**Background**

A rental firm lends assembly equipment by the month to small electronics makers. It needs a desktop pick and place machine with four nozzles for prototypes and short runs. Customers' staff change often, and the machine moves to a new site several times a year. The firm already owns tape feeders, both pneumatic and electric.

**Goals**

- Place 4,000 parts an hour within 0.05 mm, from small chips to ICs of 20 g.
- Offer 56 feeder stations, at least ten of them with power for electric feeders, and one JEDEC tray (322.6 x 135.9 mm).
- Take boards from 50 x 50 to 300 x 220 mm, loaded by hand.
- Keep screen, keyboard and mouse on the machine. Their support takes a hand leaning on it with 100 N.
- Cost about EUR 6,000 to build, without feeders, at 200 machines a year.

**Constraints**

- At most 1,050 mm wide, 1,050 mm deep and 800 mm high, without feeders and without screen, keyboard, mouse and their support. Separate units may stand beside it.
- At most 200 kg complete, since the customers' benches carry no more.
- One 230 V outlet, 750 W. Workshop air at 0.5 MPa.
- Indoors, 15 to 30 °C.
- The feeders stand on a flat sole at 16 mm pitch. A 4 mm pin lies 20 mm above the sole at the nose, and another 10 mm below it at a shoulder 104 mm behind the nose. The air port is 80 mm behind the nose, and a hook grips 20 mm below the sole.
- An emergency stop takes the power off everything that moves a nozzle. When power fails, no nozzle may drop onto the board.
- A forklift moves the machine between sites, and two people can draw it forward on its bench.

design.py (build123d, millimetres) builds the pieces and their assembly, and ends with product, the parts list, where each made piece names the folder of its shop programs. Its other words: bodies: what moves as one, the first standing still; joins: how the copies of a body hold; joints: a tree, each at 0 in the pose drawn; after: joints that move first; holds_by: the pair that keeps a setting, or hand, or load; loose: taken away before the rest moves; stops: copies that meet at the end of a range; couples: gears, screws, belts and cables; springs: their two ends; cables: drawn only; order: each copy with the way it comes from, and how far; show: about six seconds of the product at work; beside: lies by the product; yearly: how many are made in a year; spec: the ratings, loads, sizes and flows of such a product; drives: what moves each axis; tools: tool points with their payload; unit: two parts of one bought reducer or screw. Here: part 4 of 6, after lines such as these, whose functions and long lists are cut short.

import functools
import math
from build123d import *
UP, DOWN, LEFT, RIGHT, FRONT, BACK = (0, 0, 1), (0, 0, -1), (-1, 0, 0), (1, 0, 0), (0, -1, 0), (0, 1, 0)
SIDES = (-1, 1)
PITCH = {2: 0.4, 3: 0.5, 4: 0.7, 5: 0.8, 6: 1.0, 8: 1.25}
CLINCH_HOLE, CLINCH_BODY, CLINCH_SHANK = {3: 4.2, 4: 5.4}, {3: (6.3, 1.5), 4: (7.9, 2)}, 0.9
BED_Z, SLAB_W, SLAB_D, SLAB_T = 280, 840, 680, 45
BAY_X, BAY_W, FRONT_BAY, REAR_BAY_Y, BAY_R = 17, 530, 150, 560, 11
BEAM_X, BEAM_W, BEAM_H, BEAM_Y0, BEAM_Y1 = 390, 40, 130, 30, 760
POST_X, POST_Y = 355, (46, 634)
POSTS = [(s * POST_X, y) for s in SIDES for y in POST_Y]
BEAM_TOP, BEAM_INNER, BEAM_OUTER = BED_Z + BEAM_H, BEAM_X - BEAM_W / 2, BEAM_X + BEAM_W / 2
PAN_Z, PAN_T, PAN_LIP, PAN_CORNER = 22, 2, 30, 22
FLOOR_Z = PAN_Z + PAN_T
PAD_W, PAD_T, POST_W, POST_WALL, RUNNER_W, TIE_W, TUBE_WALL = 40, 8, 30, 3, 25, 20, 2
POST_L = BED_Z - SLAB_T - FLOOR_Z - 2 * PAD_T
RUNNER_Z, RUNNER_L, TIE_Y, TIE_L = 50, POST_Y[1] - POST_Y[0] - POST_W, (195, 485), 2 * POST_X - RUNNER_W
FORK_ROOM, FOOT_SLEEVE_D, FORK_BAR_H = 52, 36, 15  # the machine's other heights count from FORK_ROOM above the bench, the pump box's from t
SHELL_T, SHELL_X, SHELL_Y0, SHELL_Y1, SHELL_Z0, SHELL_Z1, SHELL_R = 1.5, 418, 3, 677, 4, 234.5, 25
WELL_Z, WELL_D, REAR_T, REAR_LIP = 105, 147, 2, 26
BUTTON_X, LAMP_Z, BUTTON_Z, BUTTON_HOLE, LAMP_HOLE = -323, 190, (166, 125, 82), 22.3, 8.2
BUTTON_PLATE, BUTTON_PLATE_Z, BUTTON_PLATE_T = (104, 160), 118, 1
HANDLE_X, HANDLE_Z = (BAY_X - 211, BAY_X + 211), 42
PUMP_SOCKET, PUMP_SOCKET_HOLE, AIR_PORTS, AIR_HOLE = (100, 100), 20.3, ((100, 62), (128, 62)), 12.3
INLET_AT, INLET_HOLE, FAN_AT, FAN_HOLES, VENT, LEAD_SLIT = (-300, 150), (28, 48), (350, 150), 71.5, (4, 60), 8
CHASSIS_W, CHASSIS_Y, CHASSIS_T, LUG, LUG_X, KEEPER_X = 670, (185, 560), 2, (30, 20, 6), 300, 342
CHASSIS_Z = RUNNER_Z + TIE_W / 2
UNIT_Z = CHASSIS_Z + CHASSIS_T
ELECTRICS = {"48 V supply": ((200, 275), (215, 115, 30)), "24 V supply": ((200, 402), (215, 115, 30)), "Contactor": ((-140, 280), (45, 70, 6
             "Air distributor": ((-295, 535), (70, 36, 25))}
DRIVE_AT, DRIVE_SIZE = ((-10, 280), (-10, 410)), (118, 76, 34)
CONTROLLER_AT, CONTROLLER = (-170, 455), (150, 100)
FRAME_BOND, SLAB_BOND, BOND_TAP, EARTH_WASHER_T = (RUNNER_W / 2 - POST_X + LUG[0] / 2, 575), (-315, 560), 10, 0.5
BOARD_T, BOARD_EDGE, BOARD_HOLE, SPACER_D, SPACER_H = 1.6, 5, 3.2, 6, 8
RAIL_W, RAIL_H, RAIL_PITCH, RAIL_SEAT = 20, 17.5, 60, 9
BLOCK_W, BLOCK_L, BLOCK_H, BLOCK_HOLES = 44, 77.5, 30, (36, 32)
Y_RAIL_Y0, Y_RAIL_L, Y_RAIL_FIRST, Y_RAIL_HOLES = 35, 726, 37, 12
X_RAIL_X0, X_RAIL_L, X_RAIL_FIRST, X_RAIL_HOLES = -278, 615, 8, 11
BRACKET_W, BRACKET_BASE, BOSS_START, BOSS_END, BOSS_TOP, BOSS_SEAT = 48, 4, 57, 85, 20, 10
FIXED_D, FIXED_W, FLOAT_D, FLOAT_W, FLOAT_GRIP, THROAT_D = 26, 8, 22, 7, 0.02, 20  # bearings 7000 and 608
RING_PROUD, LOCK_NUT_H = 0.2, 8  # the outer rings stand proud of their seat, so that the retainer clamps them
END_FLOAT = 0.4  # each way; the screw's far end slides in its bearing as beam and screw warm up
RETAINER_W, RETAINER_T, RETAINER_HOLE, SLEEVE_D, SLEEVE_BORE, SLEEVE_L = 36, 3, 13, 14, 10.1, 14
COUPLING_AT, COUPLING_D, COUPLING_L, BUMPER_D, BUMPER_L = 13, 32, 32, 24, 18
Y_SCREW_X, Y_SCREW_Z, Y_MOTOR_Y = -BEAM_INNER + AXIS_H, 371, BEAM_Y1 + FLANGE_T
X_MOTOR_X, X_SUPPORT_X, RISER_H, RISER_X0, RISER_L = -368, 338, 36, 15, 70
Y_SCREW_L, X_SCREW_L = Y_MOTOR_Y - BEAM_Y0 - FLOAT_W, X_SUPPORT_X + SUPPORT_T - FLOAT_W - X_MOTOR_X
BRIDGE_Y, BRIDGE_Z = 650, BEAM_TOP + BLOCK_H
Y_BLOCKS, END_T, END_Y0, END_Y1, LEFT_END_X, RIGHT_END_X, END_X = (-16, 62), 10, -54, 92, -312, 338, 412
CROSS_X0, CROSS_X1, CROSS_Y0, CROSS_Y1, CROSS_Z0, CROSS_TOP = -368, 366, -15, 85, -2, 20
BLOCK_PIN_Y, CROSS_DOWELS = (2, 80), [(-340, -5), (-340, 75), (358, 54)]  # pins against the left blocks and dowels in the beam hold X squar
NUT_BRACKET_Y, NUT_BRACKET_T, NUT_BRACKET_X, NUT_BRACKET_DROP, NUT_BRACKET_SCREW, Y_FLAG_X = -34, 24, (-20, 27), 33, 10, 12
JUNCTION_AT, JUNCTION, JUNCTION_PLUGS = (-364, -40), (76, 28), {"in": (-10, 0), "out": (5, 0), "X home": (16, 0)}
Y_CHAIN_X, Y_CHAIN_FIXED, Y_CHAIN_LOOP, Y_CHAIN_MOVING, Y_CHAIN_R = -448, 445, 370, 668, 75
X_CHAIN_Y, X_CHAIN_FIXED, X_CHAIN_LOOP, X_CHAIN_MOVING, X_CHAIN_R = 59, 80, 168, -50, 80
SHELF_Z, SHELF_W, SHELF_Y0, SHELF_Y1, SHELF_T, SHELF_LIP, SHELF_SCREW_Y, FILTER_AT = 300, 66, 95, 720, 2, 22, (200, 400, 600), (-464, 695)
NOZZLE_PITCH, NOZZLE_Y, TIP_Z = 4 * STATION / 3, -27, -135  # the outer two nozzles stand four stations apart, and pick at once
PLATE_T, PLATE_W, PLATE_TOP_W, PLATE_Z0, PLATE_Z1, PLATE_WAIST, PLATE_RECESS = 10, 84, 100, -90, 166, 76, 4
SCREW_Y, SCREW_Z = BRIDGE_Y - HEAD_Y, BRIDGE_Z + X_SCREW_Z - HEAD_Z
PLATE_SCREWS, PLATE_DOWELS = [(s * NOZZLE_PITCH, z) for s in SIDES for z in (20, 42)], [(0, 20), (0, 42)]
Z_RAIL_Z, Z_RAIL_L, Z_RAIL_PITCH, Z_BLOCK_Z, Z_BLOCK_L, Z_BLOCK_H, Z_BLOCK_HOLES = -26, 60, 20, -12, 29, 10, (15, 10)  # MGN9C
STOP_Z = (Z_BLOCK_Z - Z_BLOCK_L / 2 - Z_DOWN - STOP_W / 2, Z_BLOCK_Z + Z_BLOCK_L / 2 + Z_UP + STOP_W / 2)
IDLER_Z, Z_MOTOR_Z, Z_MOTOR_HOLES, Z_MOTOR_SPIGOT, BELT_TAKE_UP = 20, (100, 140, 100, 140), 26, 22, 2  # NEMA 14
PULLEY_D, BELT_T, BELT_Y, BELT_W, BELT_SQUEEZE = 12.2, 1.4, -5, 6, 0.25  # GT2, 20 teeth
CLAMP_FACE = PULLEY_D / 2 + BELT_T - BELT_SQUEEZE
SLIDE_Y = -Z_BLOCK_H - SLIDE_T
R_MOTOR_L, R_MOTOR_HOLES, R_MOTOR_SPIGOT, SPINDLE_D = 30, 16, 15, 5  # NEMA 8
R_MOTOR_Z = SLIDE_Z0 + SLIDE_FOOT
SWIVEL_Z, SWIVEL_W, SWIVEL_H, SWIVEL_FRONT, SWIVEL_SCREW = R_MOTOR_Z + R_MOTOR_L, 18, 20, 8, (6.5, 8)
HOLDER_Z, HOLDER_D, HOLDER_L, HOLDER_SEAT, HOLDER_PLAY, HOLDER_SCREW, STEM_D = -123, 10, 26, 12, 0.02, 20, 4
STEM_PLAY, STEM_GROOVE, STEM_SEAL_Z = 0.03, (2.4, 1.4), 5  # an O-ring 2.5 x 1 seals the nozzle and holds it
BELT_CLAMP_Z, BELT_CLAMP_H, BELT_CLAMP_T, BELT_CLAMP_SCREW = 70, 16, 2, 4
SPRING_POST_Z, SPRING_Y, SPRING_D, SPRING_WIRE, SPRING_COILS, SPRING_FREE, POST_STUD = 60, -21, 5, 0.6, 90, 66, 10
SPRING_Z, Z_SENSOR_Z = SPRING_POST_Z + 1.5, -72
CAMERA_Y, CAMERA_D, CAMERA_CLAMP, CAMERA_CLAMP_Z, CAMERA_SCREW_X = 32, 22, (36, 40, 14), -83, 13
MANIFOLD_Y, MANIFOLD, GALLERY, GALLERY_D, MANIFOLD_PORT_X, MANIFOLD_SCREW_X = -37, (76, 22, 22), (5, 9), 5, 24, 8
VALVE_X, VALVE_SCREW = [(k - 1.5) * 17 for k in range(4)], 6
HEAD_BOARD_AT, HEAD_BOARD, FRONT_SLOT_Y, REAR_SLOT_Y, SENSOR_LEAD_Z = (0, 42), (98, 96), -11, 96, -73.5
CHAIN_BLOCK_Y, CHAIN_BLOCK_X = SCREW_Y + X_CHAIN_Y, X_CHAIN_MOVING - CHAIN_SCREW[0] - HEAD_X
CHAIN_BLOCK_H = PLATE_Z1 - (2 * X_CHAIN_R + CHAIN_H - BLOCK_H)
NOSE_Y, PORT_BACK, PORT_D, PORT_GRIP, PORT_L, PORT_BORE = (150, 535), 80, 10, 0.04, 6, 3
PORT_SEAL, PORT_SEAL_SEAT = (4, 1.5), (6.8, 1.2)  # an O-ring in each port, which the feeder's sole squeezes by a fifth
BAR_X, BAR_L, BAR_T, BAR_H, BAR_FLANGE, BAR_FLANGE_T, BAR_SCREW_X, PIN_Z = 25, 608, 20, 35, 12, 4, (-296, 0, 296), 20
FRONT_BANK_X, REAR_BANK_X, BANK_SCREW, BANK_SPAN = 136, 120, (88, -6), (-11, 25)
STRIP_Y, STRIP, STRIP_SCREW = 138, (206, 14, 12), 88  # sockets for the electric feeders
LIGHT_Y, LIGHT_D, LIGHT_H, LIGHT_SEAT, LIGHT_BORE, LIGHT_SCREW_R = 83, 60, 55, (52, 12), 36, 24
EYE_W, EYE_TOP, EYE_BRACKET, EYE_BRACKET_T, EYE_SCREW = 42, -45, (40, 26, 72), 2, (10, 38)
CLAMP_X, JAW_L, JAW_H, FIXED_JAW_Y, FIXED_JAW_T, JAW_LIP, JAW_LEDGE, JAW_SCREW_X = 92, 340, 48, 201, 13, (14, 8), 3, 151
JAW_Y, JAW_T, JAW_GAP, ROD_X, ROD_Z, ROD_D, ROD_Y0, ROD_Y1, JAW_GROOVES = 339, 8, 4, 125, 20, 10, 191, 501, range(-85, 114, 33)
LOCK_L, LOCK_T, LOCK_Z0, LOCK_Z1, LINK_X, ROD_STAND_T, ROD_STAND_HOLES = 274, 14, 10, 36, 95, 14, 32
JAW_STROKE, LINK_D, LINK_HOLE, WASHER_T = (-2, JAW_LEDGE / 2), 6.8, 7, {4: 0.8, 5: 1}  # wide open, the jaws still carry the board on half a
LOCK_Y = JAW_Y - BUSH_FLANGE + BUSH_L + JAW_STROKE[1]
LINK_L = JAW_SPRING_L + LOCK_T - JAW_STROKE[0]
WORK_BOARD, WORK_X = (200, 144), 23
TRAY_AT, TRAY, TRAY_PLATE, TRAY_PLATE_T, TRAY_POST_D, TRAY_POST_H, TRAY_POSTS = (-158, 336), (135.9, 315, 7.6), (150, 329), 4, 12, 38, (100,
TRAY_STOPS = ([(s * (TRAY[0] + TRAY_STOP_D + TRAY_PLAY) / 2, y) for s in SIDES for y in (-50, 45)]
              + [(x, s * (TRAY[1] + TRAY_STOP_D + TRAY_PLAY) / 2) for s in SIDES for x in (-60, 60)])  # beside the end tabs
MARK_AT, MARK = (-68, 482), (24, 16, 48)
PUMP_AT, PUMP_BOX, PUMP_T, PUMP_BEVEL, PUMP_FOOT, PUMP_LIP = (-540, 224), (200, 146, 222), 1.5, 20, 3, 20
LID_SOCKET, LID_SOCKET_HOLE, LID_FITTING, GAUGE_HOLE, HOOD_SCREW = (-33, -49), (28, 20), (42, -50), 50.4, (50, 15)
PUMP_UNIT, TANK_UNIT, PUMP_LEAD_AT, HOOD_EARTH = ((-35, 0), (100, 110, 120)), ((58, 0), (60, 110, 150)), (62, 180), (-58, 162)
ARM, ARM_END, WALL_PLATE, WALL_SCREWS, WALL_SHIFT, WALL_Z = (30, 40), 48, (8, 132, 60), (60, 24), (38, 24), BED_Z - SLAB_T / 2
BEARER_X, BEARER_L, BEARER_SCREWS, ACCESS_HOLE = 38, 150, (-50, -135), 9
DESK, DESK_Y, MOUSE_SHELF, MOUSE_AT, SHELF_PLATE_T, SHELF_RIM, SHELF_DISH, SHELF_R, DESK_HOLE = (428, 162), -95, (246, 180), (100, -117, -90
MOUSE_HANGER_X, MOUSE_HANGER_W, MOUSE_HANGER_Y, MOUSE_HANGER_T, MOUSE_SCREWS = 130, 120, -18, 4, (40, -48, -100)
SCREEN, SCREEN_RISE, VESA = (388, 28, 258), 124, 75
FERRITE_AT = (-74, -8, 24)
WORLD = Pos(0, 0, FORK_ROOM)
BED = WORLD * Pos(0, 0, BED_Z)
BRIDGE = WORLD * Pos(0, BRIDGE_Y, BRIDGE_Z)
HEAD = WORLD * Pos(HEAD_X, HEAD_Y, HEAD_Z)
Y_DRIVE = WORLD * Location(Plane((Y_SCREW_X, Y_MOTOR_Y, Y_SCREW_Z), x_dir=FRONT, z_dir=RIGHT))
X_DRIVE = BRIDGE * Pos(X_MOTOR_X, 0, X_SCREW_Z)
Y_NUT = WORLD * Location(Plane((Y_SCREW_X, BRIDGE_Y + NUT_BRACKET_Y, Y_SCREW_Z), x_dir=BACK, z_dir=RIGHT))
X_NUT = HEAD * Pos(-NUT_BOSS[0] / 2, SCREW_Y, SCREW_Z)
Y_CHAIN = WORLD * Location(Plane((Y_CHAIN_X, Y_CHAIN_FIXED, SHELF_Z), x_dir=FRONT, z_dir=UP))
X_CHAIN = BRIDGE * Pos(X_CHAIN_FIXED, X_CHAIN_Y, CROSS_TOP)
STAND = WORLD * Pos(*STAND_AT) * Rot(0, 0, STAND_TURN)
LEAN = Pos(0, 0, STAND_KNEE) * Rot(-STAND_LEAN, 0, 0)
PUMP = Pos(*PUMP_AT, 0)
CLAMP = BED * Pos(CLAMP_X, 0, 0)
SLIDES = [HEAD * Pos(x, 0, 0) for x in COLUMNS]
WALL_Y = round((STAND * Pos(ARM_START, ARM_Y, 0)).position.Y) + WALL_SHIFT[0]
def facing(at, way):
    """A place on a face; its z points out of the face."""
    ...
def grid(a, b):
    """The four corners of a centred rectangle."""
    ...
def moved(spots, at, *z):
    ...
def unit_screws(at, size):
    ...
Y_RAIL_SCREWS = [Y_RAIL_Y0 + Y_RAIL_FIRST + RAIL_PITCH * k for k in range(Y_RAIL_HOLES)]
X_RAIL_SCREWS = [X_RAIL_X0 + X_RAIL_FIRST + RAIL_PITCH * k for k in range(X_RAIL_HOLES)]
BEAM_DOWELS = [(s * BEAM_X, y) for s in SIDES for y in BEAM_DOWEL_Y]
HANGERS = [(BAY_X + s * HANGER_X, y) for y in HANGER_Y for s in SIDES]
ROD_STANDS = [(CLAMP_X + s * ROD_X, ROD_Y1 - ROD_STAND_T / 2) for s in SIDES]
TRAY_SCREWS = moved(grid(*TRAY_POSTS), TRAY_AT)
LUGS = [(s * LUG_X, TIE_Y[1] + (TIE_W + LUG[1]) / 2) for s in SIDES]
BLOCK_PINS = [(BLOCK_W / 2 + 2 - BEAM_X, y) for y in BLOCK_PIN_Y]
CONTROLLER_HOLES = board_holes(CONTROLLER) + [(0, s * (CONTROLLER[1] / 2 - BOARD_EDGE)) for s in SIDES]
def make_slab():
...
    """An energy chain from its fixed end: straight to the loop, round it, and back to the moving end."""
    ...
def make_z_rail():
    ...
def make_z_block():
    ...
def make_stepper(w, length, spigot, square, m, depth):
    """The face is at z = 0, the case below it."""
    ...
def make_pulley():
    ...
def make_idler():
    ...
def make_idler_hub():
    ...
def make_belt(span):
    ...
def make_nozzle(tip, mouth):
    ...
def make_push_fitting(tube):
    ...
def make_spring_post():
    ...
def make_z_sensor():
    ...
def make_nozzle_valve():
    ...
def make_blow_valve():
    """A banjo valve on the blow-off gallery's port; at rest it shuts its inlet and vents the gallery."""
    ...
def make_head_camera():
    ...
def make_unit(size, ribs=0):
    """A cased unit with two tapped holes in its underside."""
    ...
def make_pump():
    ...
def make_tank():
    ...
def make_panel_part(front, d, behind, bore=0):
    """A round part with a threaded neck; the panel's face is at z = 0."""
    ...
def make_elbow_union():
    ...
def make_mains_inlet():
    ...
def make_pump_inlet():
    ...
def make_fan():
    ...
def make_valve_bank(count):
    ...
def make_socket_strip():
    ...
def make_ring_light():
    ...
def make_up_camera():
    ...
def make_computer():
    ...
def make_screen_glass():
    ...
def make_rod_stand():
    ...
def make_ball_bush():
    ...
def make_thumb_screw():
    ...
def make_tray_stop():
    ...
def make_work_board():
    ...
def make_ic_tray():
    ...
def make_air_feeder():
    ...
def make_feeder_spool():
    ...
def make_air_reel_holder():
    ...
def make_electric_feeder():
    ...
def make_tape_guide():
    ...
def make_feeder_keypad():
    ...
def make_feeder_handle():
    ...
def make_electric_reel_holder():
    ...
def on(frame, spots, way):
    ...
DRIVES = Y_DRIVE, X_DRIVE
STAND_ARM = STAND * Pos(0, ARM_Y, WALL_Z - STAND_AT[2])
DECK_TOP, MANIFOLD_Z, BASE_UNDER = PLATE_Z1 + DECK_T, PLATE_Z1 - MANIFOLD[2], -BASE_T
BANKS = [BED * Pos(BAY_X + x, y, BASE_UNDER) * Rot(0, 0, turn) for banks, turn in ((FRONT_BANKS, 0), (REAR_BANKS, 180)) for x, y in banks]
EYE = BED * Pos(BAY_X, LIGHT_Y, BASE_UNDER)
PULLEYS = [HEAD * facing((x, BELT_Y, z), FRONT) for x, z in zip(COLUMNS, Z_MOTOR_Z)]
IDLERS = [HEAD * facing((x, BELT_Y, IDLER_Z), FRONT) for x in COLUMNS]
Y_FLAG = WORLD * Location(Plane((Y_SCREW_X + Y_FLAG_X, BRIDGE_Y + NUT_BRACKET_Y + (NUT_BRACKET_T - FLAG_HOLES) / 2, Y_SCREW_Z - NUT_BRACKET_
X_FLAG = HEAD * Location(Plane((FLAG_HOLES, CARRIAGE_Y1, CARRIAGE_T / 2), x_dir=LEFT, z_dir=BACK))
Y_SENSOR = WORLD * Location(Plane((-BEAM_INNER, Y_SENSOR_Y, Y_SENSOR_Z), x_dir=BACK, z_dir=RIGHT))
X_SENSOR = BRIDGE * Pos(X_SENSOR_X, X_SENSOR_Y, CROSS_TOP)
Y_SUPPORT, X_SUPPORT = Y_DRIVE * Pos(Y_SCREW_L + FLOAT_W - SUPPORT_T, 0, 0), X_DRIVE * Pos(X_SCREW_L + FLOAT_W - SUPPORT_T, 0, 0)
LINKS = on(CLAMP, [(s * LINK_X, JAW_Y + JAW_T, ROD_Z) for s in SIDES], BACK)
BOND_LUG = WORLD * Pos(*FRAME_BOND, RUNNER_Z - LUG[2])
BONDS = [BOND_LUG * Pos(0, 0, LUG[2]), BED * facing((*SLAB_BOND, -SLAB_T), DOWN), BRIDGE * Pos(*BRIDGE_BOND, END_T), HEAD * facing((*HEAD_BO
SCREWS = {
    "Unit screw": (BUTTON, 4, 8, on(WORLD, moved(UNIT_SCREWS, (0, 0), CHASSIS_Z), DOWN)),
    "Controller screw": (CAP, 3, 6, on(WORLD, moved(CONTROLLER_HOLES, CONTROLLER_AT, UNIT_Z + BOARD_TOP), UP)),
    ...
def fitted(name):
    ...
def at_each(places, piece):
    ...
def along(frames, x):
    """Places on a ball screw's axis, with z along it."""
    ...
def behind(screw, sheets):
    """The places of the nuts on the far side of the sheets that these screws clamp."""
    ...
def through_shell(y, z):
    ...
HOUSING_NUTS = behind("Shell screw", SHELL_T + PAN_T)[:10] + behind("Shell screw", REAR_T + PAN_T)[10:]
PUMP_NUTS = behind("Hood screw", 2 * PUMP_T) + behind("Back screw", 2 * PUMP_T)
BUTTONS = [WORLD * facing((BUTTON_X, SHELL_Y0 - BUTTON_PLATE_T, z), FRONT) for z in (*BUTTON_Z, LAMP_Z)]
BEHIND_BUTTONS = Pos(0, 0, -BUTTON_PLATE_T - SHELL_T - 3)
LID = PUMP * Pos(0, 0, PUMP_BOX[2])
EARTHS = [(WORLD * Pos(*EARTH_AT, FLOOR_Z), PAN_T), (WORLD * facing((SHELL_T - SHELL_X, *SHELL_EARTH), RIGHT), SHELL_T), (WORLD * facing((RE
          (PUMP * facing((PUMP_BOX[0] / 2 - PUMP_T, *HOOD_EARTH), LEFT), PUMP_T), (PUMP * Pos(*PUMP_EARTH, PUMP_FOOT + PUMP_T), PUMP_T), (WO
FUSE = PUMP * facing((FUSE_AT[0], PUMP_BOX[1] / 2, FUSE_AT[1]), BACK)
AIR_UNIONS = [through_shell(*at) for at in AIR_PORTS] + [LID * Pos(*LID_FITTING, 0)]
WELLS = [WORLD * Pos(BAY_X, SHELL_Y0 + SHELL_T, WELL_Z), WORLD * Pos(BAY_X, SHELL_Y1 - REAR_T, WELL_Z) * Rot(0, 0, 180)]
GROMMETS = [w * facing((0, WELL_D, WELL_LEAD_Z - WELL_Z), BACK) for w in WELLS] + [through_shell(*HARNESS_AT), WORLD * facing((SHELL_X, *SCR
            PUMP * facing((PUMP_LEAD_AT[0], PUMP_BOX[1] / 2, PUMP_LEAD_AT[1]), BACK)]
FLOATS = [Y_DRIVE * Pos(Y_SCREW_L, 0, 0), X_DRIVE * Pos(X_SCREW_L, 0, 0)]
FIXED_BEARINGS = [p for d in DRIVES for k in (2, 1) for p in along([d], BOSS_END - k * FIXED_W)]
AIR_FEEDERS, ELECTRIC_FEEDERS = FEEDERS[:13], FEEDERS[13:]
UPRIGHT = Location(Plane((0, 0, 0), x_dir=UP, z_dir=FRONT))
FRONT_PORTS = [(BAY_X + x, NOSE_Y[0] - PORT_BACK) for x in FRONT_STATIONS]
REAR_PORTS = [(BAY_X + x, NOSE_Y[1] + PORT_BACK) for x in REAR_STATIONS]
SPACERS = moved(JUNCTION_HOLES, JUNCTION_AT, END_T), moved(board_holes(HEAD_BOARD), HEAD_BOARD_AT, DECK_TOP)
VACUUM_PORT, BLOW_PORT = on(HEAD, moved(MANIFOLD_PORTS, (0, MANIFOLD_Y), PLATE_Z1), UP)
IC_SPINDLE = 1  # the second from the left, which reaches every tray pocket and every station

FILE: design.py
if __name__ == "__main__":
    assembly = Compound(children=[
        BED * make_slab(),  # Slab-1
        BED * Pos(-BEAM_X, 0, 0) * make_left_beam(),  # Left beam-1
        BED * Pos(BEAM_X, 0, 0) * make_right_beam(),  # Right beam-1
        *at_each([BED * Pos(x, y, -10) for x, y in BEAM_DOWELS], make_pin(6, 20)),  # Beam dowel
        *at_each([BED * Pos(x, y, 0) for x, y in POSTS], make_sleeve(24, 8.4, 2)),  # Slab washer
        WORLD * Pos(0, 0, PAN_Z) * make_floor_pan(),  # Floor pan-1
        *at_each([WORLD * Pos(x, y, FLOOR_Z + PAD_T) for x, y in POSTS], make_frame_post()),  # Frame post
        *at_each([WORLD * Pos(x, y, z) for z in (FLOOR_Z, FLOOR_Z + PAD_T + POST_L) for x, y in POSTS], make_frame_pad()),  # Frame pad
        *at_each([WORLD * facing((s * POST_X, POST_Y[0] + POST_W / 2, RUNNER_Z), BACK) for s in SIDES], make_frame_runner()),  # Frame runner
        *at_each([WORLD * facing((-TIE_L / 2, y, RUNNER_Z), RIGHT) for y in TIE_Y], make_frame_tie()),  # Frame tie
        *at_each([WORLD * facing((-TIE_L / 2, y, RUNNER_Z - (TIE_W + FORK_BAR_H) / 2), RIGHT) for y in TIE_Y], make_fork_bar()),  # Fork bar
        *at_each([WORLD * Pos(*at, CHASSIS_Z - LUG[2]) for at in LUGS] + [WORLD * Pos(s * KEEPER_X, TIE_Y[0], RUNNER_Z + RUNNER_W / 2) for s in SIDES] + [BOND_LUG], make_tray_lug()),  # Tray lug
        *at_each([Pos(x, y, 0) for x, y in POSTS], make_levelling_foot()),  # Levelling foot
        *at_each([Pos(x, y, PAN_Z) for x, y in POSTS], make_foot_sleeve()),  # Foot sleeve
        *at_each([Pos(x, y, PAN_Z - 6.8) for x, y in POSTS], make_nut(8, 13, 6.8)),  # Foot nut
        WORLD * make_shell(),  # Shell-1
        WORLD * make_rear_panel(),  # Rear panel-1
        *at_each(WELLS, make_well()),  # Well
        *at_each(HOUSING_NUTS, make_clinch_nut(4)),  # Housing nut
        WORLD * facing((BUTTON_X, SHELL_Y0, BUTTON_PLATE_Z), FRONT) * make_button_plate(),  # Button plate-1
        *at_each(BUTTONS[:2], make_panel_part([(12.5, 0), (12.5, 1), (11, 2), (9.2, 2), (9.2, 1.2), (8.8, 1.2), (8.8, 2.4)], 22, 30)),  # Push button
        BUTTONS[2] * make_panel_part([(14.5, 0), (14.5, 9), (9, 9), (9, 14), (20, 14), (20, 21, 2), (12, 25)], 22, 45),  # Stop button-1
        BUTTONS[3] * make_panel_part([(5, 0), (5, 1), (3, 3)], 8, 16),  # Lamp-1
        *at_each([b * BEHIND_BUTTONS for b in BUTTONS[:3]], make_nut(22, 25, 3)),  # Button nut
        BUTTONS[3] * BEHIND_BUTTONS * make_nut(8, 11, 3),  # Lamp nut-1
        *at_each([WORLD * facing((x, SHELL_Y0, HANDLE_Z), FRONT) for x in HANDLE_X] + [LID], make_handle()),  # Handle
        *at_each([WORLD * facing((x, SHELL_Y0 + SHELL_T + PAN_T, HANDLE_Z), BACK) for x in HANDLE_X], make_handle_backing()),  # Handle backing
        through_shell(*PUMP_SOCKET) * make_panel_part([(16, 0), (16, 16, 3), (7, 16), (7, 20)], 20, 16),  # Pump socket-1
        through_shell(*PUMP_SOCKET) * Pos(0, 0, -SHELL_T - 3) * make_nut(20, 24, 3),  # Socket nut-1
        *at_each(AIR_UNIONS[:2], make_elbow_union()),  # Elbow union
        AIR_UNIONS[2] * make_panel_part([(8, 0), (8, 3), (5.5, 3), (5.5, 11), (4.5, 11), (4.5, 13)], 12, 16, 6.1),  # Air union-1
        WORLD * Pos(*FILTER_AT, SHELF_Z) * make_panel_part([(10, 0), (10, 22, 2), (6, 22), (6, 38)], 12, 12),  # Air filter-1
        *at_each([u * Pos(0, 0, -SHELL_T - 3) for u in AIR_UNIONS] + [WORLD * Pos(*FILTER_AT, SHELF_Z - SHELF_T - 3), FUSE * Pos(0, 0, -PUMP_T - 3)], make_nut(12, 15, 3)),  # Union nut
        *at_each(GROMMETS, make_grommet()),  # Grommet
        WORLD * facing((INLET_AT[0], SHELL_Y1, INLET_AT[1]), BACK) * make_mains_inlet(),  # Mains inlet-1
        WORLD * facing((FAN_AT[0], SHELL_Y1 - REAR_T, FAN_AT[1]), FRONT) * make_fan(),  # Fan-1
        WORLD * Pos(0, 0, CHASSIS_Z) * make_electrics_tray(),  # Electrics tray-1
        WORLD * Pos(*ELECTRICS["48 V supply"][0], UNIT_Z) * make_unit(ELECTRICS["48 V supply"][1], 12),  # 48 V supply-1
        WORLD * Pos(*ELECTRICS["24 V supply"][0], UNIT_Z) * make_unit(ELECTRICS["24 V supply"][1], 12),  # 24 V supply-1
        WORLD * Pos(*ELECTRICS["Contactor"][0], UNIT_Z) * make_unit(ELECTRICS["Contactor"][1]),  # Contactor-1
        WORLD * Pos(*ELECTRICS["USB hub"][0], UNIT_Z) * make_unit(ELECTRICS["USB hub"][1]),  # USB hub-1
        WORLD * Pos(*ELECTRICS["Air distributor"][0], UNIT_Z) * make_unit(ELECTRICS["Air distributor"][1]),  # Air distributor-1
        *at_each([WORLD * Pos(*at, UNIT_Z) for at in DRIVE_AT], make_unit(DRIVE_SIZE, 8)),  # Axis drive
        *at_each([WORLD * Pos(*p) for p in moved(CONTROLLER_HOLES, CONTROLLER_AT, CHASSIS_Z)], make_sleeve(CLINCH_HOLE[3], 3, CHASSIS_T + SPACER_H)),  # Standoff
        WORLD * Pos(*CONTROLLER_AT, UNIT_Z + SPACER_H) * make_controller_board(),  # Controller board-1
        *at_each([frame * Pos(*p) for frame, spots in zip((BRIDGE, HEAD), SPACERS) for p in spots], make_board_spacer()),  # Board spacer
        *at_each([p * Pos(0, 0, -t) for p, t in EARTHS], make_shaft(4, 0, 12)),  # Earth stud
        *at_each([p for p, _ in EARTHS] + BONDS, make_sleeve(8, 4.3, EARTH_WASHER_T)),  # Earth washer
        *at_each([p * Pos(0, 0, EARTH_WASHER_T) for p, _ in EARTHS], make_nut(4, 7, 3.2)),  # Earth nut
        WORLD * Pos(-BEAM_OUTER, 0, SHELF_Z) * make_chain_shelf(),  # Chain shelf-1
        *at_each(behind("Shelf chain screw", 3 + SHELF_T), make_stop_nut()),  # Chain nut
        Y_CHAIN * make_chain(Y_CHAIN_FIXED - Y_CHAIN_LOOP, Y_CHAIN_R, Y_CHAIN_MOVING - Y_CHAIN_LOOP, False),  # Y chain-1
        X_CHAIN * make_chain(X_CHAIN_LOOP - X_CHAIN_FIXED, X_CHAIN_R, X_CHAIN_LOOP - X_CHAIN_MOVING, True),  # X chain-1

        *at_each([WORLD * Pos(s * BEAM_X, 0, BEAM_TOP) * Rot(0, 0, 90) for s in SIDES], make_rail(Y_RAIL_Y0, Y_RAIL_L, Y_RAIL_SCREWS)),  # Y rail
        BRIDGE * Pos(0, 0, CROSS_TOP) * make_rail(X_RAIL_X0, X_RAIL_L, X_RAIL_SCREWS),  # X rail-1
        *at_each([p * Pos(0, 0, RAIL_H - RAIL_SEAT) for p in SCREWS["Y rail screw"][3] + SCREWS["X rail screw"][3]], make_rail_cap()),  # Rail cap
        *at_each([BRIDGE * Pos(s * BEAM_X, y, -BLOCK_H) * Rot(0, 0, turn) for s in SIDES for y, turn in zip(Y_BLOCKS, (-90, 90))] + [HEAD * Pos(0, SCREW_Y, -BLOCK_H)], make_rail_block()),  # Rail block
        *at_each(DRIVES, make_drive_bracket()),  # Drive bracket
        *at_each(FIXED_BEARINGS, make_sleeve(15.1, 10, FIXED_W)),  # Fixed inner ring
        *at_each(FIXED_BEARINGS, make_sleeve(FIXED_D, 15.7, FIXED_W)),  # Fixed outer ring
        *at_each(along(FLOATS, 0), make_sleeve(12.5, 8, FLOAT_W)),  # Floating inner ring
        *at_each(along(FLOATS, 0), make_sleeve(FLOAT_D, 13.1, FLOAT_W)),  # Floating outer ring
        *at_each(along(FLOATS, FLOAT_W + END_FLOAT), make_e_clip()),  # Screw clip
        *at_each(along(DRIVES, BOSS_END), make_bearing_retainer()),  # Bearing retainer
        *at_each(along(DRIVES, BOSS_END - 2 * FIXED_W - SLEEVE_L), make_bearing_sleeve()),  # Bearing sleeve
        *at_each(along(DRIVES, BOSS_END - 2 * FIXED_W - SLEEVE_L - LOCK_NUT_H), make_lock_nut()),  # Lock nut
        *at_each([d * Pos(COUPLING_AT, 0, 0) for d in DRIVES], make_coupling()),  # Coupling
        *at_each(DRIVES, make_axis_motor()),  # Axis motor
        *at_each(along(DRIVES, 0), make_shaft(8, -70, 24)),  # Axis motor shaft
        *at_each([p for d, s in zip(DRIVES, (Y_SUPPORT, X_SUPPORT)) for p in (d * Pos(BOSS_END + RETAINER_T, 0, 0), s * Rot(0, 0, 180))], make_bumper()),  # Bumper
        Y_DRIVE * make_ball_screw(Y_SCREW_L),  # Y ball screw-1
        Y_NUT * make_ball_nut(),  # Y ball nut-1
        X_DRIVE * make_ball_screw(X_SCREW_L),  # X ball screw-1
        X_NUT * make_ball_nut(),  # X ball nut-1
        Y_SUPPORT * make_y_support(),  # Y support-1
        X_SUPPORT * make_x_support(),  # X support-1
        *at_each((Y_FLAG, X_FLAG), make_home_flag()),  # Home flag
        *at_each((Y_SENSOR, X_SENSOR), make_slot_sensor()),  # Home sensor
        BRIDGE * make_left_end_plate(),  # Left end plate-1
        BRIDGE * make_right_end_plate(),  # Right end plate-1
        *at_each([p * Pos(0, 0, -WASHER_T[5]) for p in SCREWS["Block screw"][3]], make_sleeve(10, 5.3, WASHER_T[5])),  # Block washer
        *at_each([BRIDGE * Pos(*at, END_T - 16) for at in BLOCK_PINS], make_pin(4, 16)),  # Block pin
        *at_each([BRIDGE * Pos(*at, 0) for at in CROSS_DOWELS], make_pin(6, 20)),  # Bridge dowel
        BRIDGE * make_bridge_beam(),  # Bridge beam-1
        BRIDGE * Pos(X_MOTOR_X, 0, CROSS_TOP) * make_riser(),  # Riser-1
        WORLD * Pos(Y_SCREW_X, BRIDGE_Y + NUT_BRACKET_Y, Y_SCREW_Z) * make_nut_bracket(),  # Nut bracket-1
        BRIDGE * Pos(*JUNCTION_AT, END_T + SPACER_H) * make_junction_board(),  # Junction board-1

        HEAD * make_carriage(),  # Carriage-1
        *at_each(on(HEAD, [(x, 2, z) for x, z in PLATE_DOWELS], BACK), make_pin(4, 16)),  # Head dowel
        HEAD * make_head_plate(),  # Head plate-1
        *at_each([c * Pos(0, 0, Z_RAIL_Z) * UPRIGHT for c in SLIDES], make_z_rail()),  # Z rail
        *at_each([c * Pos(0, 0, Z_BLOCK_Z) * UPRIGHT for c in SLIDES], make_z_block()),  # Z block
        *at_each([HEAD * Pos(0, 0, z) for z in STOP_Z], make_slide_stop()),  # Slide stop
        *at_each([p * Pos(0, 0, BELT_Y - PLATE_T) for p in PULLEYS], make_stepper(35, 34, Z_MOTOR_SPIGOT, Z_MOTOR_HOLES, 3, 4.5)),  # Z motor
        *at_each([p * Pos(0, 0, BELT_Y - PLATE_T) * Rot(0, 0, 180) for p in PULLEYS], make_shaft(SPINDLE_D, -32, 26, (10, 26))),  # Z motor shaft
        *at_each([p * Rot(0, 0, 180) for p in PULLEYS], make_pulley()),  # Pulley
        *at_each(IDLERS, make_idler()),  # Idler
        *at_each(IDLERS, make_idler_hub()),  # Idler hub
        *at_each(IDLERS[0::2], make_belt(Z_MOTOR_Z[0] - IDLER_Z)),  # Short belt
        *at_each(IDLERS[1::2], make_belt(Z_MOTOR_Z[1] - IDLER_Z)),  # Long belt
        *at_each([c * Pos(0, 0, Z_SENSOR_Z) for c in SLIDES], make_z_sensor()),  # Z sensor
        *at_each(SLIDES, make_slide()),  # Slide
        *at_each([c * facing((CLAMP_FACE, 0, BELT_CLAMP_Z), RIGHT) for c in SLIDES], make_belt_clamp()),  # Belt clamp
        *at_each([c * facing((0, NOZZLE_Y, R_MOTOR_Z), DOWN) for c in SLIDES], make_stepper(20, R_MOTOR_L, R_MOTOR_SPIGOT, R_MOTOR_HOLES, 2, 2.6)),  # R motor
        *at_each([c * Pos(0, NOZZLE_Y, HOLDER_Z + HOLDER_L - HOLDER_SEAT) for c in SLIDES], make_shaft(SPINDLE_D, 0, 59, (4, 10), 2)),  # Spindle
        *at_each([c * Pos(0, NOZZLE_Y, HOLDER_Z) for c in SLIDES], make_nozzle_holder()),  # Nozzle holder
        *at_each([c * Pos(0, NOZZLE_Y, TIP_Z) for k, c in enumerate(SLIDES) if k != IC_SPINDLE], make_nozzle(1, 0.6)),  # Nozzle
        SLIDES[IC_SPINDLE] * Pos(0, NOZZLE_Y, TIP_Z) * make_nozzle(4, 3.2),  # IC nozzle-1
        *at_each([c * Pos(0, NOZZLE_Y, HOLDER_Z + STEM_SEAL_Z) for c in SLIDES], make_o_ring(2.5, 1)),  # Nozzle seal
        *at_each([c * Pos(0, NOZZLE_Y, SWIVEL_Z) for c in SLIDES], make_swivel_block()),  # Swivel block
        *at_each([c * Pos(0, NOZZLE_Y, SWIVEL_Z) for c in SLIDES], make_spindle_seal()),  # Spindle seal
        *at_each([c * Pos(0, NOZZLE_Y, SWIVEL_Z + SWIVEL_H) for c in SLIDES], make_push_fitting(4)),  # Push fitting
        VACUUM_PORT * make_push_fitting(6),  # Feed fitting-1
        BLOW_PORT * make_blow_valve(),  # Blow valve-1
        *at_each([c * facing((0, SLIDE_Y, SPRING_POST_Z), FRONT) for c in SLIDES] + [c * facing((0, SPRING_Y, PLATE_Z1), DOWN) for c in SLIDES], make_spring_post()),  # Spring post
        *at_each([c * Pos(0, SPRING_Y, SPRING_Z) for c in SLIDES], make_slide_spring()),  # Slide spring
        HEAD * Pos(0, PLATE_T, CAMERA_CLAMP_Z) * make_camera_clamp(),  # Camera clamp-1
        HEAD * Pos(0, CAMERA_Y, CAMERA_CLAMP_Z) * make_head_camera(),  # Head camera-1
        HEAD * Pos(0, 0, PLATE_Z1) * make_deck(),  # Deck-1
        HEAD * Pos(CHAIN_BLOCK_X, CHAIN_BLOCK_Y, PLATE_Z1 - CHAIN_BLOCK_H) * make_chain_block(),  # Chain block-1
        HEAD * Pos(0, MANIFOLD_Y, MANIFOLD_Z) * make_manifold(),  # Manifold-1
        *at_each([HEAD * Pos(x, MANIFOLD_Y, MANIFOLD_Z) for x in VALVE_X], make_nozzle_valve()),  # Nozzle valve
        HEAD * Pos(*HEAD_BOARD_AT, DECK_TOP + SPACER_H) * make_head_board(),  # Head board-1
        HEAD * make_head_cover(),  # Head cover-1

        BED * Pos(BAY_X, 0, 0) * make_front_base(),  # Front base-1
        BED * Pos(BAY_X, 0, 0) * make_rear_base(),  # Rear base-1
        *at_each([BED * Pos(*at, 0) for at in FRONT_PORTS + REAR_PORTS], make_port_bush()),  # Port bush
        *at_each([BED * Pos(*at, PORT_SEAL[1] / 2 - PORT_SEAL_SEAT[1]) for at in FRONT_PORTS + REAR_PORTS], make_o_ring(*PORT_SEAL)),  # Port seal
        *at_each([BED * Pos(*at, 0) for at in HANGERS], make_hanger()),  # Hanger
        *at_each([BED * Pos(BAR_X, y, 0) * Rot(0, 0, turn) for y, turn in zip(NOSE_Y, (0, 180))], make_nose_bar()),  # Nose bar
        *at_each(BANKS[:2], make_valve_bank(13)),  # Front valve bank
        *at_each(BANKS[2:], make_valve_bank(15)),  # Rear valve bank
        BED * Pos(BAY_X + FRONT_BANK_X, STRIP_Y, BASE_UNDER) * make_socket_strip(),  # Socket strip-1
        BED * Pos(BAY_X, LIGHT_Y, 0) * make_light_housing(),  # Light housing-1
        BED * Pos(BAY_X, LIGHT_Y, LIGHT_H - LIGHT_SEAT[1]) * make_ring_light(),  # Ring light-1
        EYE * make_camera_bracket(),  # Camera bracket-1
        EYE * Pos(0, 0, EYE_TOP) * make_up_camera(),  # Up camera-1
        CLAMP * Pos(0, FIXED_JAW_Y, 0) * make_fixed_jaw(),  # Fixed jaw-1
        CLAMP * Pos(0, JAW_Y, 0) * make_moving_jaw(),  # Moving jaw-1
        CLAMP * Pos(0, LOCK_Y, 0) * make_lock_bar(),  # Lock bar-1
        *at_each(LINKS, make_jaw_link()),  # Jaw link
        *at_each(LINKS, make_jaw_spring()),  # Jaw spring
        *at_each([link * Pos(0, 0, LINK_L) for link in LINKS], make_sleeve(9, 4.3, WASHER_T[4])),  # Link washer
        *at_each(on(CLAMP, [(s * ROD_X, JAW_Y, ROD_Z) for s in SIDES], FRONT), make_ball_bush()),  # Ball bush
        *at_each(on(CLAMP, [(s * ROD_X, ROD_Y0, ROD_Z) for s in SIDES], BACK), make_pin(ROD_D, ROD_Y1 - ROD_Y0)),  # Guide rod
        *at_each([BED * Pos(*at, 0) for at in ROD_STANDS], make_rod_stand()),  # Rod stand
        *at_each([CLAMP * Pos(s * ROD_X, LOCK_Y + LOCK_T / 2, ROD_Z + ROD_D / 2) for s in SIDES], make_thumb_screw()),  # Thumb screw
        BED * Pos(WORK_X, (FIXED_JAW_Y + JAW_Y) / 2, JAW_H - BOARD_T) * make_work_board(),  # Work board-1
        BED * Pos(*TRAY_AT, TRAY_POST_H) * make_tray_plate(),  # Tray plate-1
        *at_each([BED * Pos(*at, 0) for at in TRAY_SCREWS], make_tray_post()),  # Tray post
        *at_each(on(BED, moved(TRAY_STOPS, TRAY_AT, TRAY_POST_H + TRAY_PLATE_T), UP), make_tray_stop()),  # Tray stop
        BED * Pos(*TRAY_AT, TRAY_POST_H + TRAY_PLATE_T) * make_ic_tray(),  # IC tray-1
        BED * Pos(*MARK_AT, 0) * make_mark_post(),  # Mark post-1
        *at_each(AIR_FEEDERS, make_air_feeder()),  # Air feeder
        *at_each([f * Pos(0, -222, 76) for f in AIR_FEEDERS], make_feeder_spool()),  # Feeder spool
        *at_each(AIR_FEEDERS, make_air_reel_holder()),  # Air reel holder
        *at_each(ELECTRIC_FEEDERS, make_electric_feeder()),  # Electric feeder
        *at_each(ELECTRIC_FEEDERS, make_tape_guide()),  # Tape guide
        *at_each(ELECTRIC_FEEDERS, make_feeder_keypad()),  # Feeder keypad
        *at_each(ELECTRIC_FEEDERS, make_feeder_handle()),  # Feeder handle
        *at_each(ELECTRIC_FEEDERS, make_electric_reel_holder()),  # Electric reel holder

        PUMP * make_pump_chassis(),  # Pump chassis-1
        PUMP * make_pump_back(),  # Pump back-1
        PUMP * make_pump_hood(),  # Pump hood-1
        PUMP * make_pump_front(),  # Pump front-1
        *at_each(PUMP_NUTS, make_clinch_nut(3)),  # Pump box nut
        FUSE * make_panel_part([(8, 0), (8, 3), (6, 3), (6, 9, 1)], 12, 30),  # Fuse holder-1
        *at_each([PUMP * Pos(x, y, PUMP_FOOT) for x, y in grid(130, 120)], make_rubber_foot()),  # Rubber foot

        PUMP * Pos(*PUMP_UNIT[0], PUMP_FOOT + PUMP_T) * make_pump(),  # Vacuum pump-1
        PUMP * Pos(*TANK_UNIT[0], PUMP_FOOT + PUMP_T) * make_tank(),  # Vacuum tank-1
        LID * Pos(*LID_SOCKET, 0) * make_pump_inlet(),  # Pump inlet-1
        LID * make_panel_part([(27, 0), (27, 2), (25, 3), (24, 3), (24, 2)], 50, 24),  # Vacuum gauge-1
        LID * Pos(0, 0, -PUMP_T - 4) * make_nut(50, 55, 4),  # Gauge nut-1
        WORLD * facing((SLAB_W / 2, WALL_Y, WALL_Z), RIGHT) * make_wall_plate(),  # Wall plate-1
        STAND_ARM * make_stand_arm(),  # Stand arm-1
        STAND * make_stand_post(),  # Stand post-1
        *at_each(on(STAND, [(s * BEARER_X, 0, -TIE_W / 2) for s in SIDES], FRONT), make_desk_bearer()),  # Desk bearer
        STAND * Pos(0, DESK_Y, 0) * make_keyboard_shelf(),  # Keyboard shelf-1
        STAND * Pos(MOUSE_HANGER_X, 0, 0) * make_shelf_hanger(),  # Shelf hanger-1
        STAND * Pos(*MOUSE_AT) * make_mouse_shelf(),  # Mouse shelf-1
        STAND * LEAN * Pos(0, 0, SCREEN_RISE) * make_computer(),  # Computer-1
        STAND * LEAN * Pos(0, 0, SCREEN_RISE) * make_screen_glass(),  # Screen glass-1
        STAND * facing(FERRITE_AT, RIGHT) * make_sleeve(13, 4.6, 20),  # Ferrite-1

        *fitted("Unit screw"),  # Unit screw
        *fitted("Controller screw"),  # Controller screw
        *fitted("Lug screw"),  # Lug screw
        *fitted("Bond screw"),  # Bond screw
        *fitted("Shell screw"),  # Shell screw
        *fitted("Handle screw"),  # Handle screw
        *fitted("Fan screw"),  # Fan screw
        *fitted("Beam bolt"),  # Beam bolt
        *fitted("Slab bolt"),  # Slab bolt
        *fitted("Y rail screw"),  # Y rail screw
        *fitted("X rail screw"),  # X rail screw
        *fitted("Shelf screw"),  # Shelf screw
        *fitted("Bracket screw"),  # Bracket screw
        *fitted("Boss screw"),  # Boss screw
        *fitted("Retainer screw"),  # Retainer screw
        *fitted("Motor screw"),  # Motor screw
        *fitted("Nut screw"),  # Nut screw
        *fitted("Flag screw"),  # Flag screw
        *fitted("Sensor screw"),  # Sensor screw
        *fitted("Y support screw"),  # Y support screw
        *fitted("Block screw"),  # Block screw
        *fitted("Bridge screw"),  # Bridge screw
        *fitted("Riser screw"),  # Riser screw
        *fitted("X support screw"),  # X support screw
        *fitted("Nut bracket screw"),  # Nut bracket screw
        *fitted("Junction screw"),  # Junction screw
        *fitted("Shelf chain screw"),  # Shelf chain screw
        *fitted("Bridge chain screw"),  # Bridge chain screw
        *fitted("Head chain screw"),  # Head chain screw
        *fitted("Carriage screw"),  # Carriage screw
        *fitted("Head screw"),  # Head screw
        *fitted("Z rail screw"),  # Z rail screw
        *fitted("Stop screw"),  # Stop screw
        *fitted("Z motor screw"),  # Z motor screw
        *fitted("Idler screw"),  # Idler screw
        *fitted("Z sensor screw"),  # Z sensor screw
        *fitted("Camera clamp screw"),  # Camera clamp screw
        *fitted("Camera set screw"),  # Camera set screw
        *fitted("Deck screw"),  # Deck screw
        *fitted("Manifold screw"),  # Manifold screw
        *fitted("Gallery plug"),  # Gallery plug
        *fitted("Valve screw"),  # Valve screw
        *fitted("Head board screw"),  # Head board screw
        *fitted("Cover screw"),  # Cover screw
        *fitted("Slide screw"),  # Slide screw
        *fitted("R motor screw"),  # R motor screw
        *fitted("Swivel screw"),  # Swivel screw
        *fitted("Belt clamp screw"),  # Belt clamp screw
        *fitted("Pulley set screw"),  # Pulley set screw
        *fitted("Holder set screw"),  # Holder set screw
        *fitted("Hanger screw"),  # Hanger screw
        *fitted("Nose bar screw"),  # Nose bar screw
        *fitted("Bank screw"),  # Bank screw
        *fitted("Strip screw"),  # Strip screw
        *fitted("Light screw"),  # Light screw
        *fitted("Camera bracket screw"),  # Camera bracket screw
        *fitted("Up camera screw"),  # Up camera screw
        *fitted("Jaw screw"),  # Jaw screw
        *fitted("Mark screw"),  # Mark screw
        *fitted("Rod stand screw"),  # Rod stand screw
        *fitted("Bush screw"),  # Bush screw
        *fitted("Link screw"),  # Link screw
        *fitted("Tray screw"),  # Tray screw
        *fitted("Pump screw"),  # Pump screw
        *fitted("Lid handle screw"),  # Lid handle screw
        *fitted("Hood screw"),  # Hood screw
        *fitted("Back screw"),  # Back screw
        *fitted("Stand bolt"),  # Stand bolt
        *fitted("Desk screw"),  # Desk screw
        *fitted("Mouse shelf screw"),  # Mouse shelf screw
        *fitted("VESA screw"),  # VESA screw
    ])


# ---------------------------------------------------------------- the product

def each(name, *numbers):
    """The names of copies: each("Hanger", 1, 2), or each("Hanger", range(1, 5))."""
    return [f"{name}-{n}" for k in numbers for n in (k if isinstance(k, range) else [k])]


def first(name, count):
    return each(name, range(1, count + 1))


def one(*names):
    return [f"{name}-1" for name in names]


def every(*names):
    """All copies of these screws."""
    return [copy for name in names for copy in first(name, len(SCREWS[name][3]))]


def share(name, k, of):
    """The k-th of several equal shares of a screw's copies."""
    count = len(SCREWS[name][3]) // of
    return every(name)[k * count:(k + 1) * count]


def point(frame, *at):
    return [round(v, 3) for v in (frame * Pos(*at)).position]


def heading(frame, way=UP):
    return [round(b - a, 4) for a, b in zip(frame.position, (frame * Pos(*way)).position)]


def put(copies, way, travel):
    return {"put": copies, "from": list(way), "travel": travel}


def tighten(copies, *onward):
    """Steps that drive these screws, one for each direction; onward moves lead out of a tight place."""
    steps = {}
    for copy in copies:
        name, number = copy.rsplit("-", 1)
        way = tuple(v + 0.0 for v in heading(SCREWS[name][3][int(number) - 1]))
        travel = SCREWS[name][2] + 1
        step = {"put": [], "path": [[travel * v for v in way], *onward]} if onward else put([], way, travel)
        steps.setdefault((name, way), step)["put"].append(copy)
    return list(steps.values())


def group(name, start, *steps):
    return {"group": name, "steps": [{"put": start}, *steps]}


def taps(m, spots, way, depth, male=False, pitch=None):
    return [{"male": male, "d": m, "pitch": pitch or PITCH[m], "from": list(p), "to": [a - depth * b for a, b in zip(p, way)]} for p in spots]


def bought(name, finish, grams, material, threads=None, **more):
    return {"bought": name, "finish": finish, "grams": grams, "material": material, **({"threads": threads} if threads else {}), **more}


def unit_taps(size):
    return taps(4, moved(unit_screws((0, 0), size), (0, 0), 0), DOWN, 8)


def neck(d, pitch, length):
    return taps(d, [(0, 0, 0)], UP, length, True, pitch)


def nut_thread(d, pitch, high):
    return taps(d, [(0, 0, 0)], DOWN, high, False, pitch)


ALUMINIUM, SHEET_ALUMINIUM, SHEET_STEEL, STEEL, STAINLESS = "aluminium 6061-T6", "aluminium 5052-H32", "steel DC01", "mild steel S235", "stainless steel 304"
STONE, BLACK, WHITE, BRIGHT = "#45464e paint", "#202024 anodised", "#f1f1f3 paint", "aluminium"
MADE = {
    (ALUMINIUM, STONE): ["Slab", "Left beam", "Right beam"],
    (ALUMINIUM, BLACK): ["Drive bracket", "Y support", "X support", "Riser", "Nut bracket", "Left end plate", "Right end plate", "Bridge beam", "Carriage", "Head plate", "Slide stop", "Slide", "Camera clamp", "Deck",
                         "Chain block", "Front base", "Rear base", "Hanger", "Light housing", "Fixed jaw", "Moving jaw", "Lock bar", "Mark post", "Jaw link"],
    (ALUMINIUM, BRIGHT): ["Nose bar", "Manifold", "Swivel block", "Tray post", "Board spacer", "Foot sleeve"],
    (ALUMINIUM, WHITE): ["Keyboard shelf", "Mouse shelf"],
    (SHEET_ALUMINIUM, BLACK): ["Tray plate", "Camera bracket", "Belt clamp"],
    (SHEET_ALUMINIUM, BRIGHT): ["Electrics tray"],
    (SHEET_ALUMINIUM, WHITE): ["Floor pan", "Shell", "Rear panel", "Well"],
    (SHEET_STEEL, WHITE): ["Head cover", "Pump chassis", "Pump back", "Pump front", "Pump hood"],
    (STEEL, WHITE): ["Frame post", "Frame pad", "Frame runner", "Frame tie", "Fork bar", "Tray lug", "Wall plate", "Stand arm", "Stand post", "Desk bearer", "Shelf hanger"],
    (STEEL, "blackened steel"): ["Bearing retainer", "Handle backing"],
    ("free-cutting steel 11SMnPb30", "blackened steel"): ["Bearing sleeve", "Nozzle holder"],
    (STAINLESS, "stainless steel"): ["Chain shelf", "Button plate", "Handle", "Home flag", "Slide spring", "Jaw spring"],
    ("brass C360", "nickel"): ["Port bush"],
    ("phosphor bronze", "bronze"): ["Spindle seal"],
    ("FR4", "green plastic"): ["Controller board", "Head board"],
    ("FR4", "black plastic"): ["Junction board"],
}
AXIS_MOTOR, Z_MOTOR, R_MOTOR = "closed-loop stepper motor NEMA 23, 2 N m, 48 V 4 A, 4000-count encoder", "stepper motor NEMA 14, 0.18 N m, 24 V 0.8 A", "hollow-shaft stepper motor NEMA 8, 0.018 N m, 24 V 0.5 A"
Y_SCREW, X_SCREW = f"ball screw 1220 with flanged nut, {Y_SCREW_L - 21} long", f"ball screw 1220 with flanged nut, {X_SCREW_L - 21} long"
FIXED_BEARING = "angular contact ball bearing 7000, 10 x 26 x 8, one of a preloaded pair"
AIR_FEEDER, ELECTRIC_FEEDER, COMPUTER = "pneumatic tape feeder, 8 mm CL type", "electric tape feeder, 8 mm CL type, 24 V", "15.6 inch touch-screen computer, 24 V 40 W"
BOUGHT = {
    "Beam dowel": {"bought": "ISO2338 6x20"}, "Head dowel": {"bought": "ISO2338 4x16"}, "Foot nut": {"bought": "ISO4032 M8"}, "Earth nut": {"bought": "ISO4032 M4"}, "Earth stud": {"bought": "STUD M4x12"},
    "Housing nut": {"bought": "CLINCH M4"}, "Pump box nut": {"bought": "CLINCH M3"}, "Standoff": {"bought": "STANDOFF M3x10"}, "Chain nut": {"bought": "ISO10511 M4"},
    "Block washer": {"bought": "ISO7089 M5"}, "Link washer": {"bought": "ISO7089 M4"}, "Screw clip": {"bought": "DIN6799 6"}, "Rubber foot": {"bought": "FOOT 16x3"},
    "Bridge dowel": {"bought": "ISO2338 6x20"}, "Block pin": {"bought": "ISO2338 4x16"},
    "Port seal": {"bought": "ORING 4x1.5"}, "Nozzle seal": {"bought": "ORING 2.5x1"}, "Floating inner ring": {"bought": "BEARING 608"}, "Floating outer ring": {"bought": "BEARING 608"},
    "Fixed inner ring": bought(FIXED_BEARING, "steel", 6, "hardened steel"), "Fixed outer ring": bought(FIXED_BEARING, "steel", 13, "hardened steel"),
    "Lock nut": bought("bearing lock nut RN10, M10 x 1, with set screw", "blackened steel", 11, "steel", nut_thread(10, 1, LOCK_NUT_H)),
    "Earth washer": bought("toothed lock washer DIN 6797, M4", "zinc steel", 0.2, "steel"),
    "Slab washer": bought("large washer ISO 7093, M8", "zinc steel", 6, "steel"),
    "Levelling foot": bought("levelling foot M8 x 80, 40 base", "black plastic", 57, "steel", taps(8, [(0, 0, FORK_ROOM + 38)], UP, FORK_ROOM + 28, True)),
    "Push button": bought("metal push button 22 mm, 24 V 2 A", "stainless steel", 25, "stainless steel", neck(22, 1, 16)),
    "Stop button": bought("latching mushroom stop button 22 mm, 2 NC, 24 V 5 A", "#b3141f plastic", 50, "PC", neck(22, 1, 16)),
    "Lamp": bought("indicator lamp 8 mm, 24 V 20 mA", "chrome", 4, "brass", neck(8, 0.75, 12)),
    "Button nut": bought("panel nut M22 x 1", "nickel", 4, "brass", nut_thread(22, 1, 3)),
    "Lamp nut": bought("panel nut M8 x 0.75", "nickel", 1, "brass", nut_thread(8, 0.75, 3)),
    "Pump socket": bought("shrouded panel socket with angled plug, 4 poles, 24 V 2 A", "black plastic", 30, "PA6", neck(20, 1, 12)),
    "Socket nut": bought("panel nut M20 x 1", "nickel", 4, "brass", nut_thread(20, 1, 3)),
    "Air union": bought("bulkhead push-in union, 6 mm tube", "nickel", 14, "brass", neck(12, 1, 14)), "Elbow union": bought("bulkhead push-in elbow, 6 mm tube", "nickel", 18, "brass", neck(12, 1, 14)),
    "Air filter": bought("blow-off air regulator with filter, bulkhead type", "#c9b68f plastic", 30, "PA6", neck(12, 1, 10)),
    "Union nut": bought("panel nut M12 x 1", "nickel", 2, "brass", nut_thread(12, 1, 3)),
    "Gauge nut": bought("panel nut M50 x 1.5", "black plastic", 4, "PA6", nut_thread(50, 1.5, 4)),
    "Grommet": bought("slit rubber grommet for a 26 mm hole", "black rubber", 2, "rubber"),
    "Mains inlet": bought("snap-in mains inlet IEC C14 with switch, 6.3 A fuse and filter, 230 V", "black plastic", 70, "PA6 V0"),
    "Pump inlet": bought("snap-in mains inlet IEC C14, 230 V", "black plastic", 15, "PA6 V0"),
    "Fuse holder": bought("panel fuse holder with 2 A slow fuse 5 x 20, 250 V", "black plastic", 10, "PA6 V0", neck(12, 1, 10)),
    "Fan": bought("fan 80 mm, 24 V 2 W", "black plastic", 80, "PBT", taps(4, moved(grid(FAN_HOLES, FAN_HOLES), (0, 0), 0), DOWN, 10)),
    "48 V supply": bought("enclosed power supply 230 V to 48 V 350 W", "aluminium", 760, "aluminium", unit_taps(ELECTRICS["48 V supply"][1])),
    "24 V supply": bought("enclosed power supply 230 V to 24 V 350 W", "aluminium", 760, "aluminium", unit_taps(ELECTRICS["24 V supply"][1])),
    "Contactor": bought("contactor, 24 V coil, 4 poles, 60 V DC 16 A", "grey plastic", 220, "PA6 V0", unit_taps(ELECTRICS["Contactor"][1])),
    "USB hub": bought("self-powered USB hub, 4 ports of 0.5 A, supply 24 V 12 W", "black paint", 70, "aluminium", unit_taps(ELECTRICS["USB hub"][1])),
    "Air distributor": bought("push-in distributor block, 4 ports, 6 mm tube", "aluminium", 90, "aluminium", unit_taps(ELECTRICS["Air distributor"][1])),
    "Axis drive": bought("closed-loop stepper drive, 48 V 6 A", "black paint", 280, "aluminium", unit_taps(DRIVE_SIZE)),
    "Y chain": bought("energy chain 15 x 40, 22 links with end brackets", "#2b2b30 plastic", 270, "PA6"),
    "X chain": bought("energy chain 15 x 40, 20 links with end brackets", "#2b2b30 plastic", 250, "PA6"),
    "Y rail": bought(f"profile rail HGR20 x {Y_RAIL_L}", "steel", 1600, "hardened steel"), "X rail": bought(f"profile rail HGR20 x {X_RAIL_L}", "steel", 1360, "hardened steel"),
    "Rail cap": bought("rail bolt cap C5", "#9cc9b4 plastic", 0.2, "PP"),
    "Rail block": bought("linear guide block HGH20CA", "#5c625f paint", 300, "hardened steel", taps(5, moved(grid(*BLOCK_HOLES), (0, 0), BLOCK_H), UP, 6)),
    "Coupling": bought("clamp-hub disc coupling 32 x 32, bores 8 and 8, 3 N m", "aluminium", 55, "aluminium"),
    "Axis motor": bought(AXIS_MOTOR, "black paint", 1310, "steel"), "Axis motor shaft": bought(AXIS_MOTOR, "steel", 37, "steel"),
    "Bumper": bought("urethane bumper 24 x 14 x 18", "black rubber", 7, "rubber"),
    "Y ball screw": bought(Y_SCREW, "steel", 600, "hardened steel", taps(10, [(58, 0, 0)], RIGHT, 12, True, 1)), "Y ball nut": bought(Y_SCREW, "steel", 170, "hardened steel"),
    "X ball screw": bought(X_SCREW, "steel", 580, "hardened steel", taps(10, [(58, 0, 0)], RIGHT, 12, True, 1)), "X ball nut": bought(X_SCREW, "steel", 170, "hardened steel"),
    "Home sensor": bought("slotted optical sensor, 24 V NPN", "black plastic", 3, "PC"), "Z sensor": bought("reflective optical sensor, 24 V NPN", "black plastic", 2, "PC"),
    "Z rail": bought("miniature rail MGN9 x 60", "steel", 23, "hardened steel"),
    "Z block": bought("miniature guide block MGN9C", "steel", 16, "hardened steel", taps(3, [(x, y, Z_BLOCK_H) for y, x in grid(*Z_BLOCK_HOLES)], UP, 3)),
    "Z motor": bought(Z_MOTOR, "black paint", 170, "steel", taps(3, moved(grid(Z_MOTOR_HOLES, Z_MOTOR_HOLES), (0, 0), 0), UP, 4.5)), "Z motor shaft": bought(Z_MOTOR, "steel", 9, "steel"),
    "R motor": bought(R_MOTOR, "black paint", 52, "steel", taps(2, moved(grid(R_MOTOR_HOLES, R_MOTOR_HOLES), (0, 0), 0), UP, 2.6)), "Spindle": bought(R_MOTOR, "steel", 7.5, "steel"),
    "Pulley": bought("timing pulley GT2, 20 teeth, bore 5", "aluminium", 5, "aluminium", taps(3, [(0, -8, 7.5)], FRONT, 5.5)),
    "Idler": bought("ball-bearing idler pulley GT2, 20 teeth, bore 3", "aluminium", 3, "aluminium"), "Idler hub": bought("ball-bearing idler pulley GT2, 20 teeth, bore 3", "steel", 1, "steel"),
    "Short belt": bought("timing belt GT2 200 x 6", "black rubber", 2, "rubber"), "Long belt": bought("timing belt GT2 280 x 6", "black rubber", 3, "rubber"),
    "Nozzle": bought("push-in vacuum nozzle, sprung 1 mm ceramic tip", "blackened steel", 1.5, "steel"), "IC nozzle": bought("push-in vacuum nozzle, sprung 4 mm tip", "blackened steel", 1.6, "steel"),
    "Push fitting": bought("push-in fitting M5, 4 mm tube", "nickel", 3, "brass", neck(5, 0.8, 4)), "Feed fitting": bought("push-in fitting M5, 6 mm tube", "nickel", 4, "brass", neck(5, 0.8, 4)),
    "Spring post": bought("spring anchor post M3 x 10", "stainless steel", 1, "stainless steel", neck(3, 0.5, 4.5)),
    "Nozzle valve": bought("3/2 solenoid vacuum valve with gasket, filter and vacuum switch, 24 V 1 W", "grey plastic", 18, "PBT"),
    "Blow valve": bought("3/2 solenoid banjo valve M5, normally closed, 6 mm tube, 24 V 1 W", "grey plastic", 22, "PBT", neck(5, 0.8, 4)),
    "Head camera": bought("USB camera with lens and ring light, 5 V 1.5 W", "black paint", 60, "aluminium"),
    "Up camera": bought("USB camera with lens, 5 V 1.5 W", "black paint", 140, "aluminium", taps(3, [(s * EYE_SCREW[0], EYE_W / 2, -15) for s in SIDES], BACK, 6)),
    "Ring light": bought("LED ring light 52 mm, 24 V 2 W", "#e8e4d4 plastic", 15, "PC"),
    "Front valve bank": bought("bus valve terminal with port seals, 13 x 3/2, 24 V 1 W each", "black plastic", 520, "aluminium"), "Rear valve bank": bought("bus valve terminal with port seals, 15 x 3/2, 24 V 1 W each", "black plastic", 600, "aluminium"),
    "Socket strip": bought("socket strip for 13 electric feeders, 24 V 2 A", "black plastic", 50, "PA6 V0"),
    "Ball bush": bought("flanged linear ball bushing LMK10UU", "steel", 55, "hardened steel"), "Guide rod": bought(f"hardened ground shaft 10 h6 x {ROD_Y1 - ROD_Y0}", "chrome", 188, "hardened steel"),
    "Rod stand": bought("shaft support SK10 with clamp screw", "aluminium", 24, "aluminium"),
    "Thumb screw": bought("knurled thumb screw M4 x 16", "stainless steel", 7, "stainless steel", taps(4, [(0, 0, 16)], UP, 16, True)),
    "Tray stop": bought("taper-head locating pin 6 x 6 with M3 stud", "stainless steel", 1.2, "stainless steel", neck(3, 0.5, TRAY_PLATE_T)),
    "Work board": bought("bare circuit board 200 x 144", "#3f7fb8 plastic", 85, "FR4", prop=True), "IC tray": bought("JEDEC matrix tray", "#26262a plastic", 150, "PS", prop=True),
    "Air feeder": bought(AIR_FEEDER, "#cfd0d2 paint", 420, "aluminium"), "Feeder spool": bought(AIR_FEEDER, "black plastic", 30, "ABS"), "Air reel holder": bought(AIR_FEEDER, "#66676a paint", 200, "stainless steel"),
    "Electric feeder": bought(ELECTRIC_FEEDER, "#57585b paint", 470, "aluminium"), "Tape guide": bought(ELECTRIC_FEEDER, "#ecdcc4 paint", 25, "steel"), "Feeder keypad": bought(ELECTRIC_FEEDER, "#d9d8e2 plastic", 10, "PC"),
    "Feeder handle": bought(ELECTRIC_FEEDER, "black plastic", 20, "ABS"), "Electric reel holder": bought(ELECTRIC_FEEDER, "#66676a paint", 200, "stainless steel"),
    "Vacuum pump": bought("oil-free piston vacuum pump 230 V 80 W with 24 V start relay and thermal cut-out", "grey paint", 2400, "aluminium", unit_taps(PUMP_UNIT[1])),
    "Vacuum tank": bought("vacuum reservoir 0.3 l with check valve", "aluminium", 300, "aluminium", unit_taps(TANK_UNIT[1])),
    "Vacuum gauge": bought("panel vacuum gauge 50 mm", "white plastic", 70, "ABS", neck(50, 1.5, 12)),
    "Ferrite": bought("ferrite sleeve moulded on the computer's lead", "black plastic", 9, "ferrite"),
    "Computer": bought(COMPUTER, "#dfe8f2 plastic", 2300, "aluminium", taps(4, [(x, 0, z) for x, z in grid(VESA, VESA)], BACK, 8)), "Screen glass": bought(COMPUTER, "#0c0c0e plastic", 300, "glass"),
}
PIECES = {name: {"folder": name.lower().replace(" ", "_"), "material": material, "finish": finish} for (material, finish), names in MADE.items() for name in names}
PIECES |= BOUGHT | {name: {"bought": f"{standard} M{m}x{length}", "finish": "zinc steel" if m < 8 else "blackened steel"} for name, (standard, m, length, _) in SCREWS.items()}
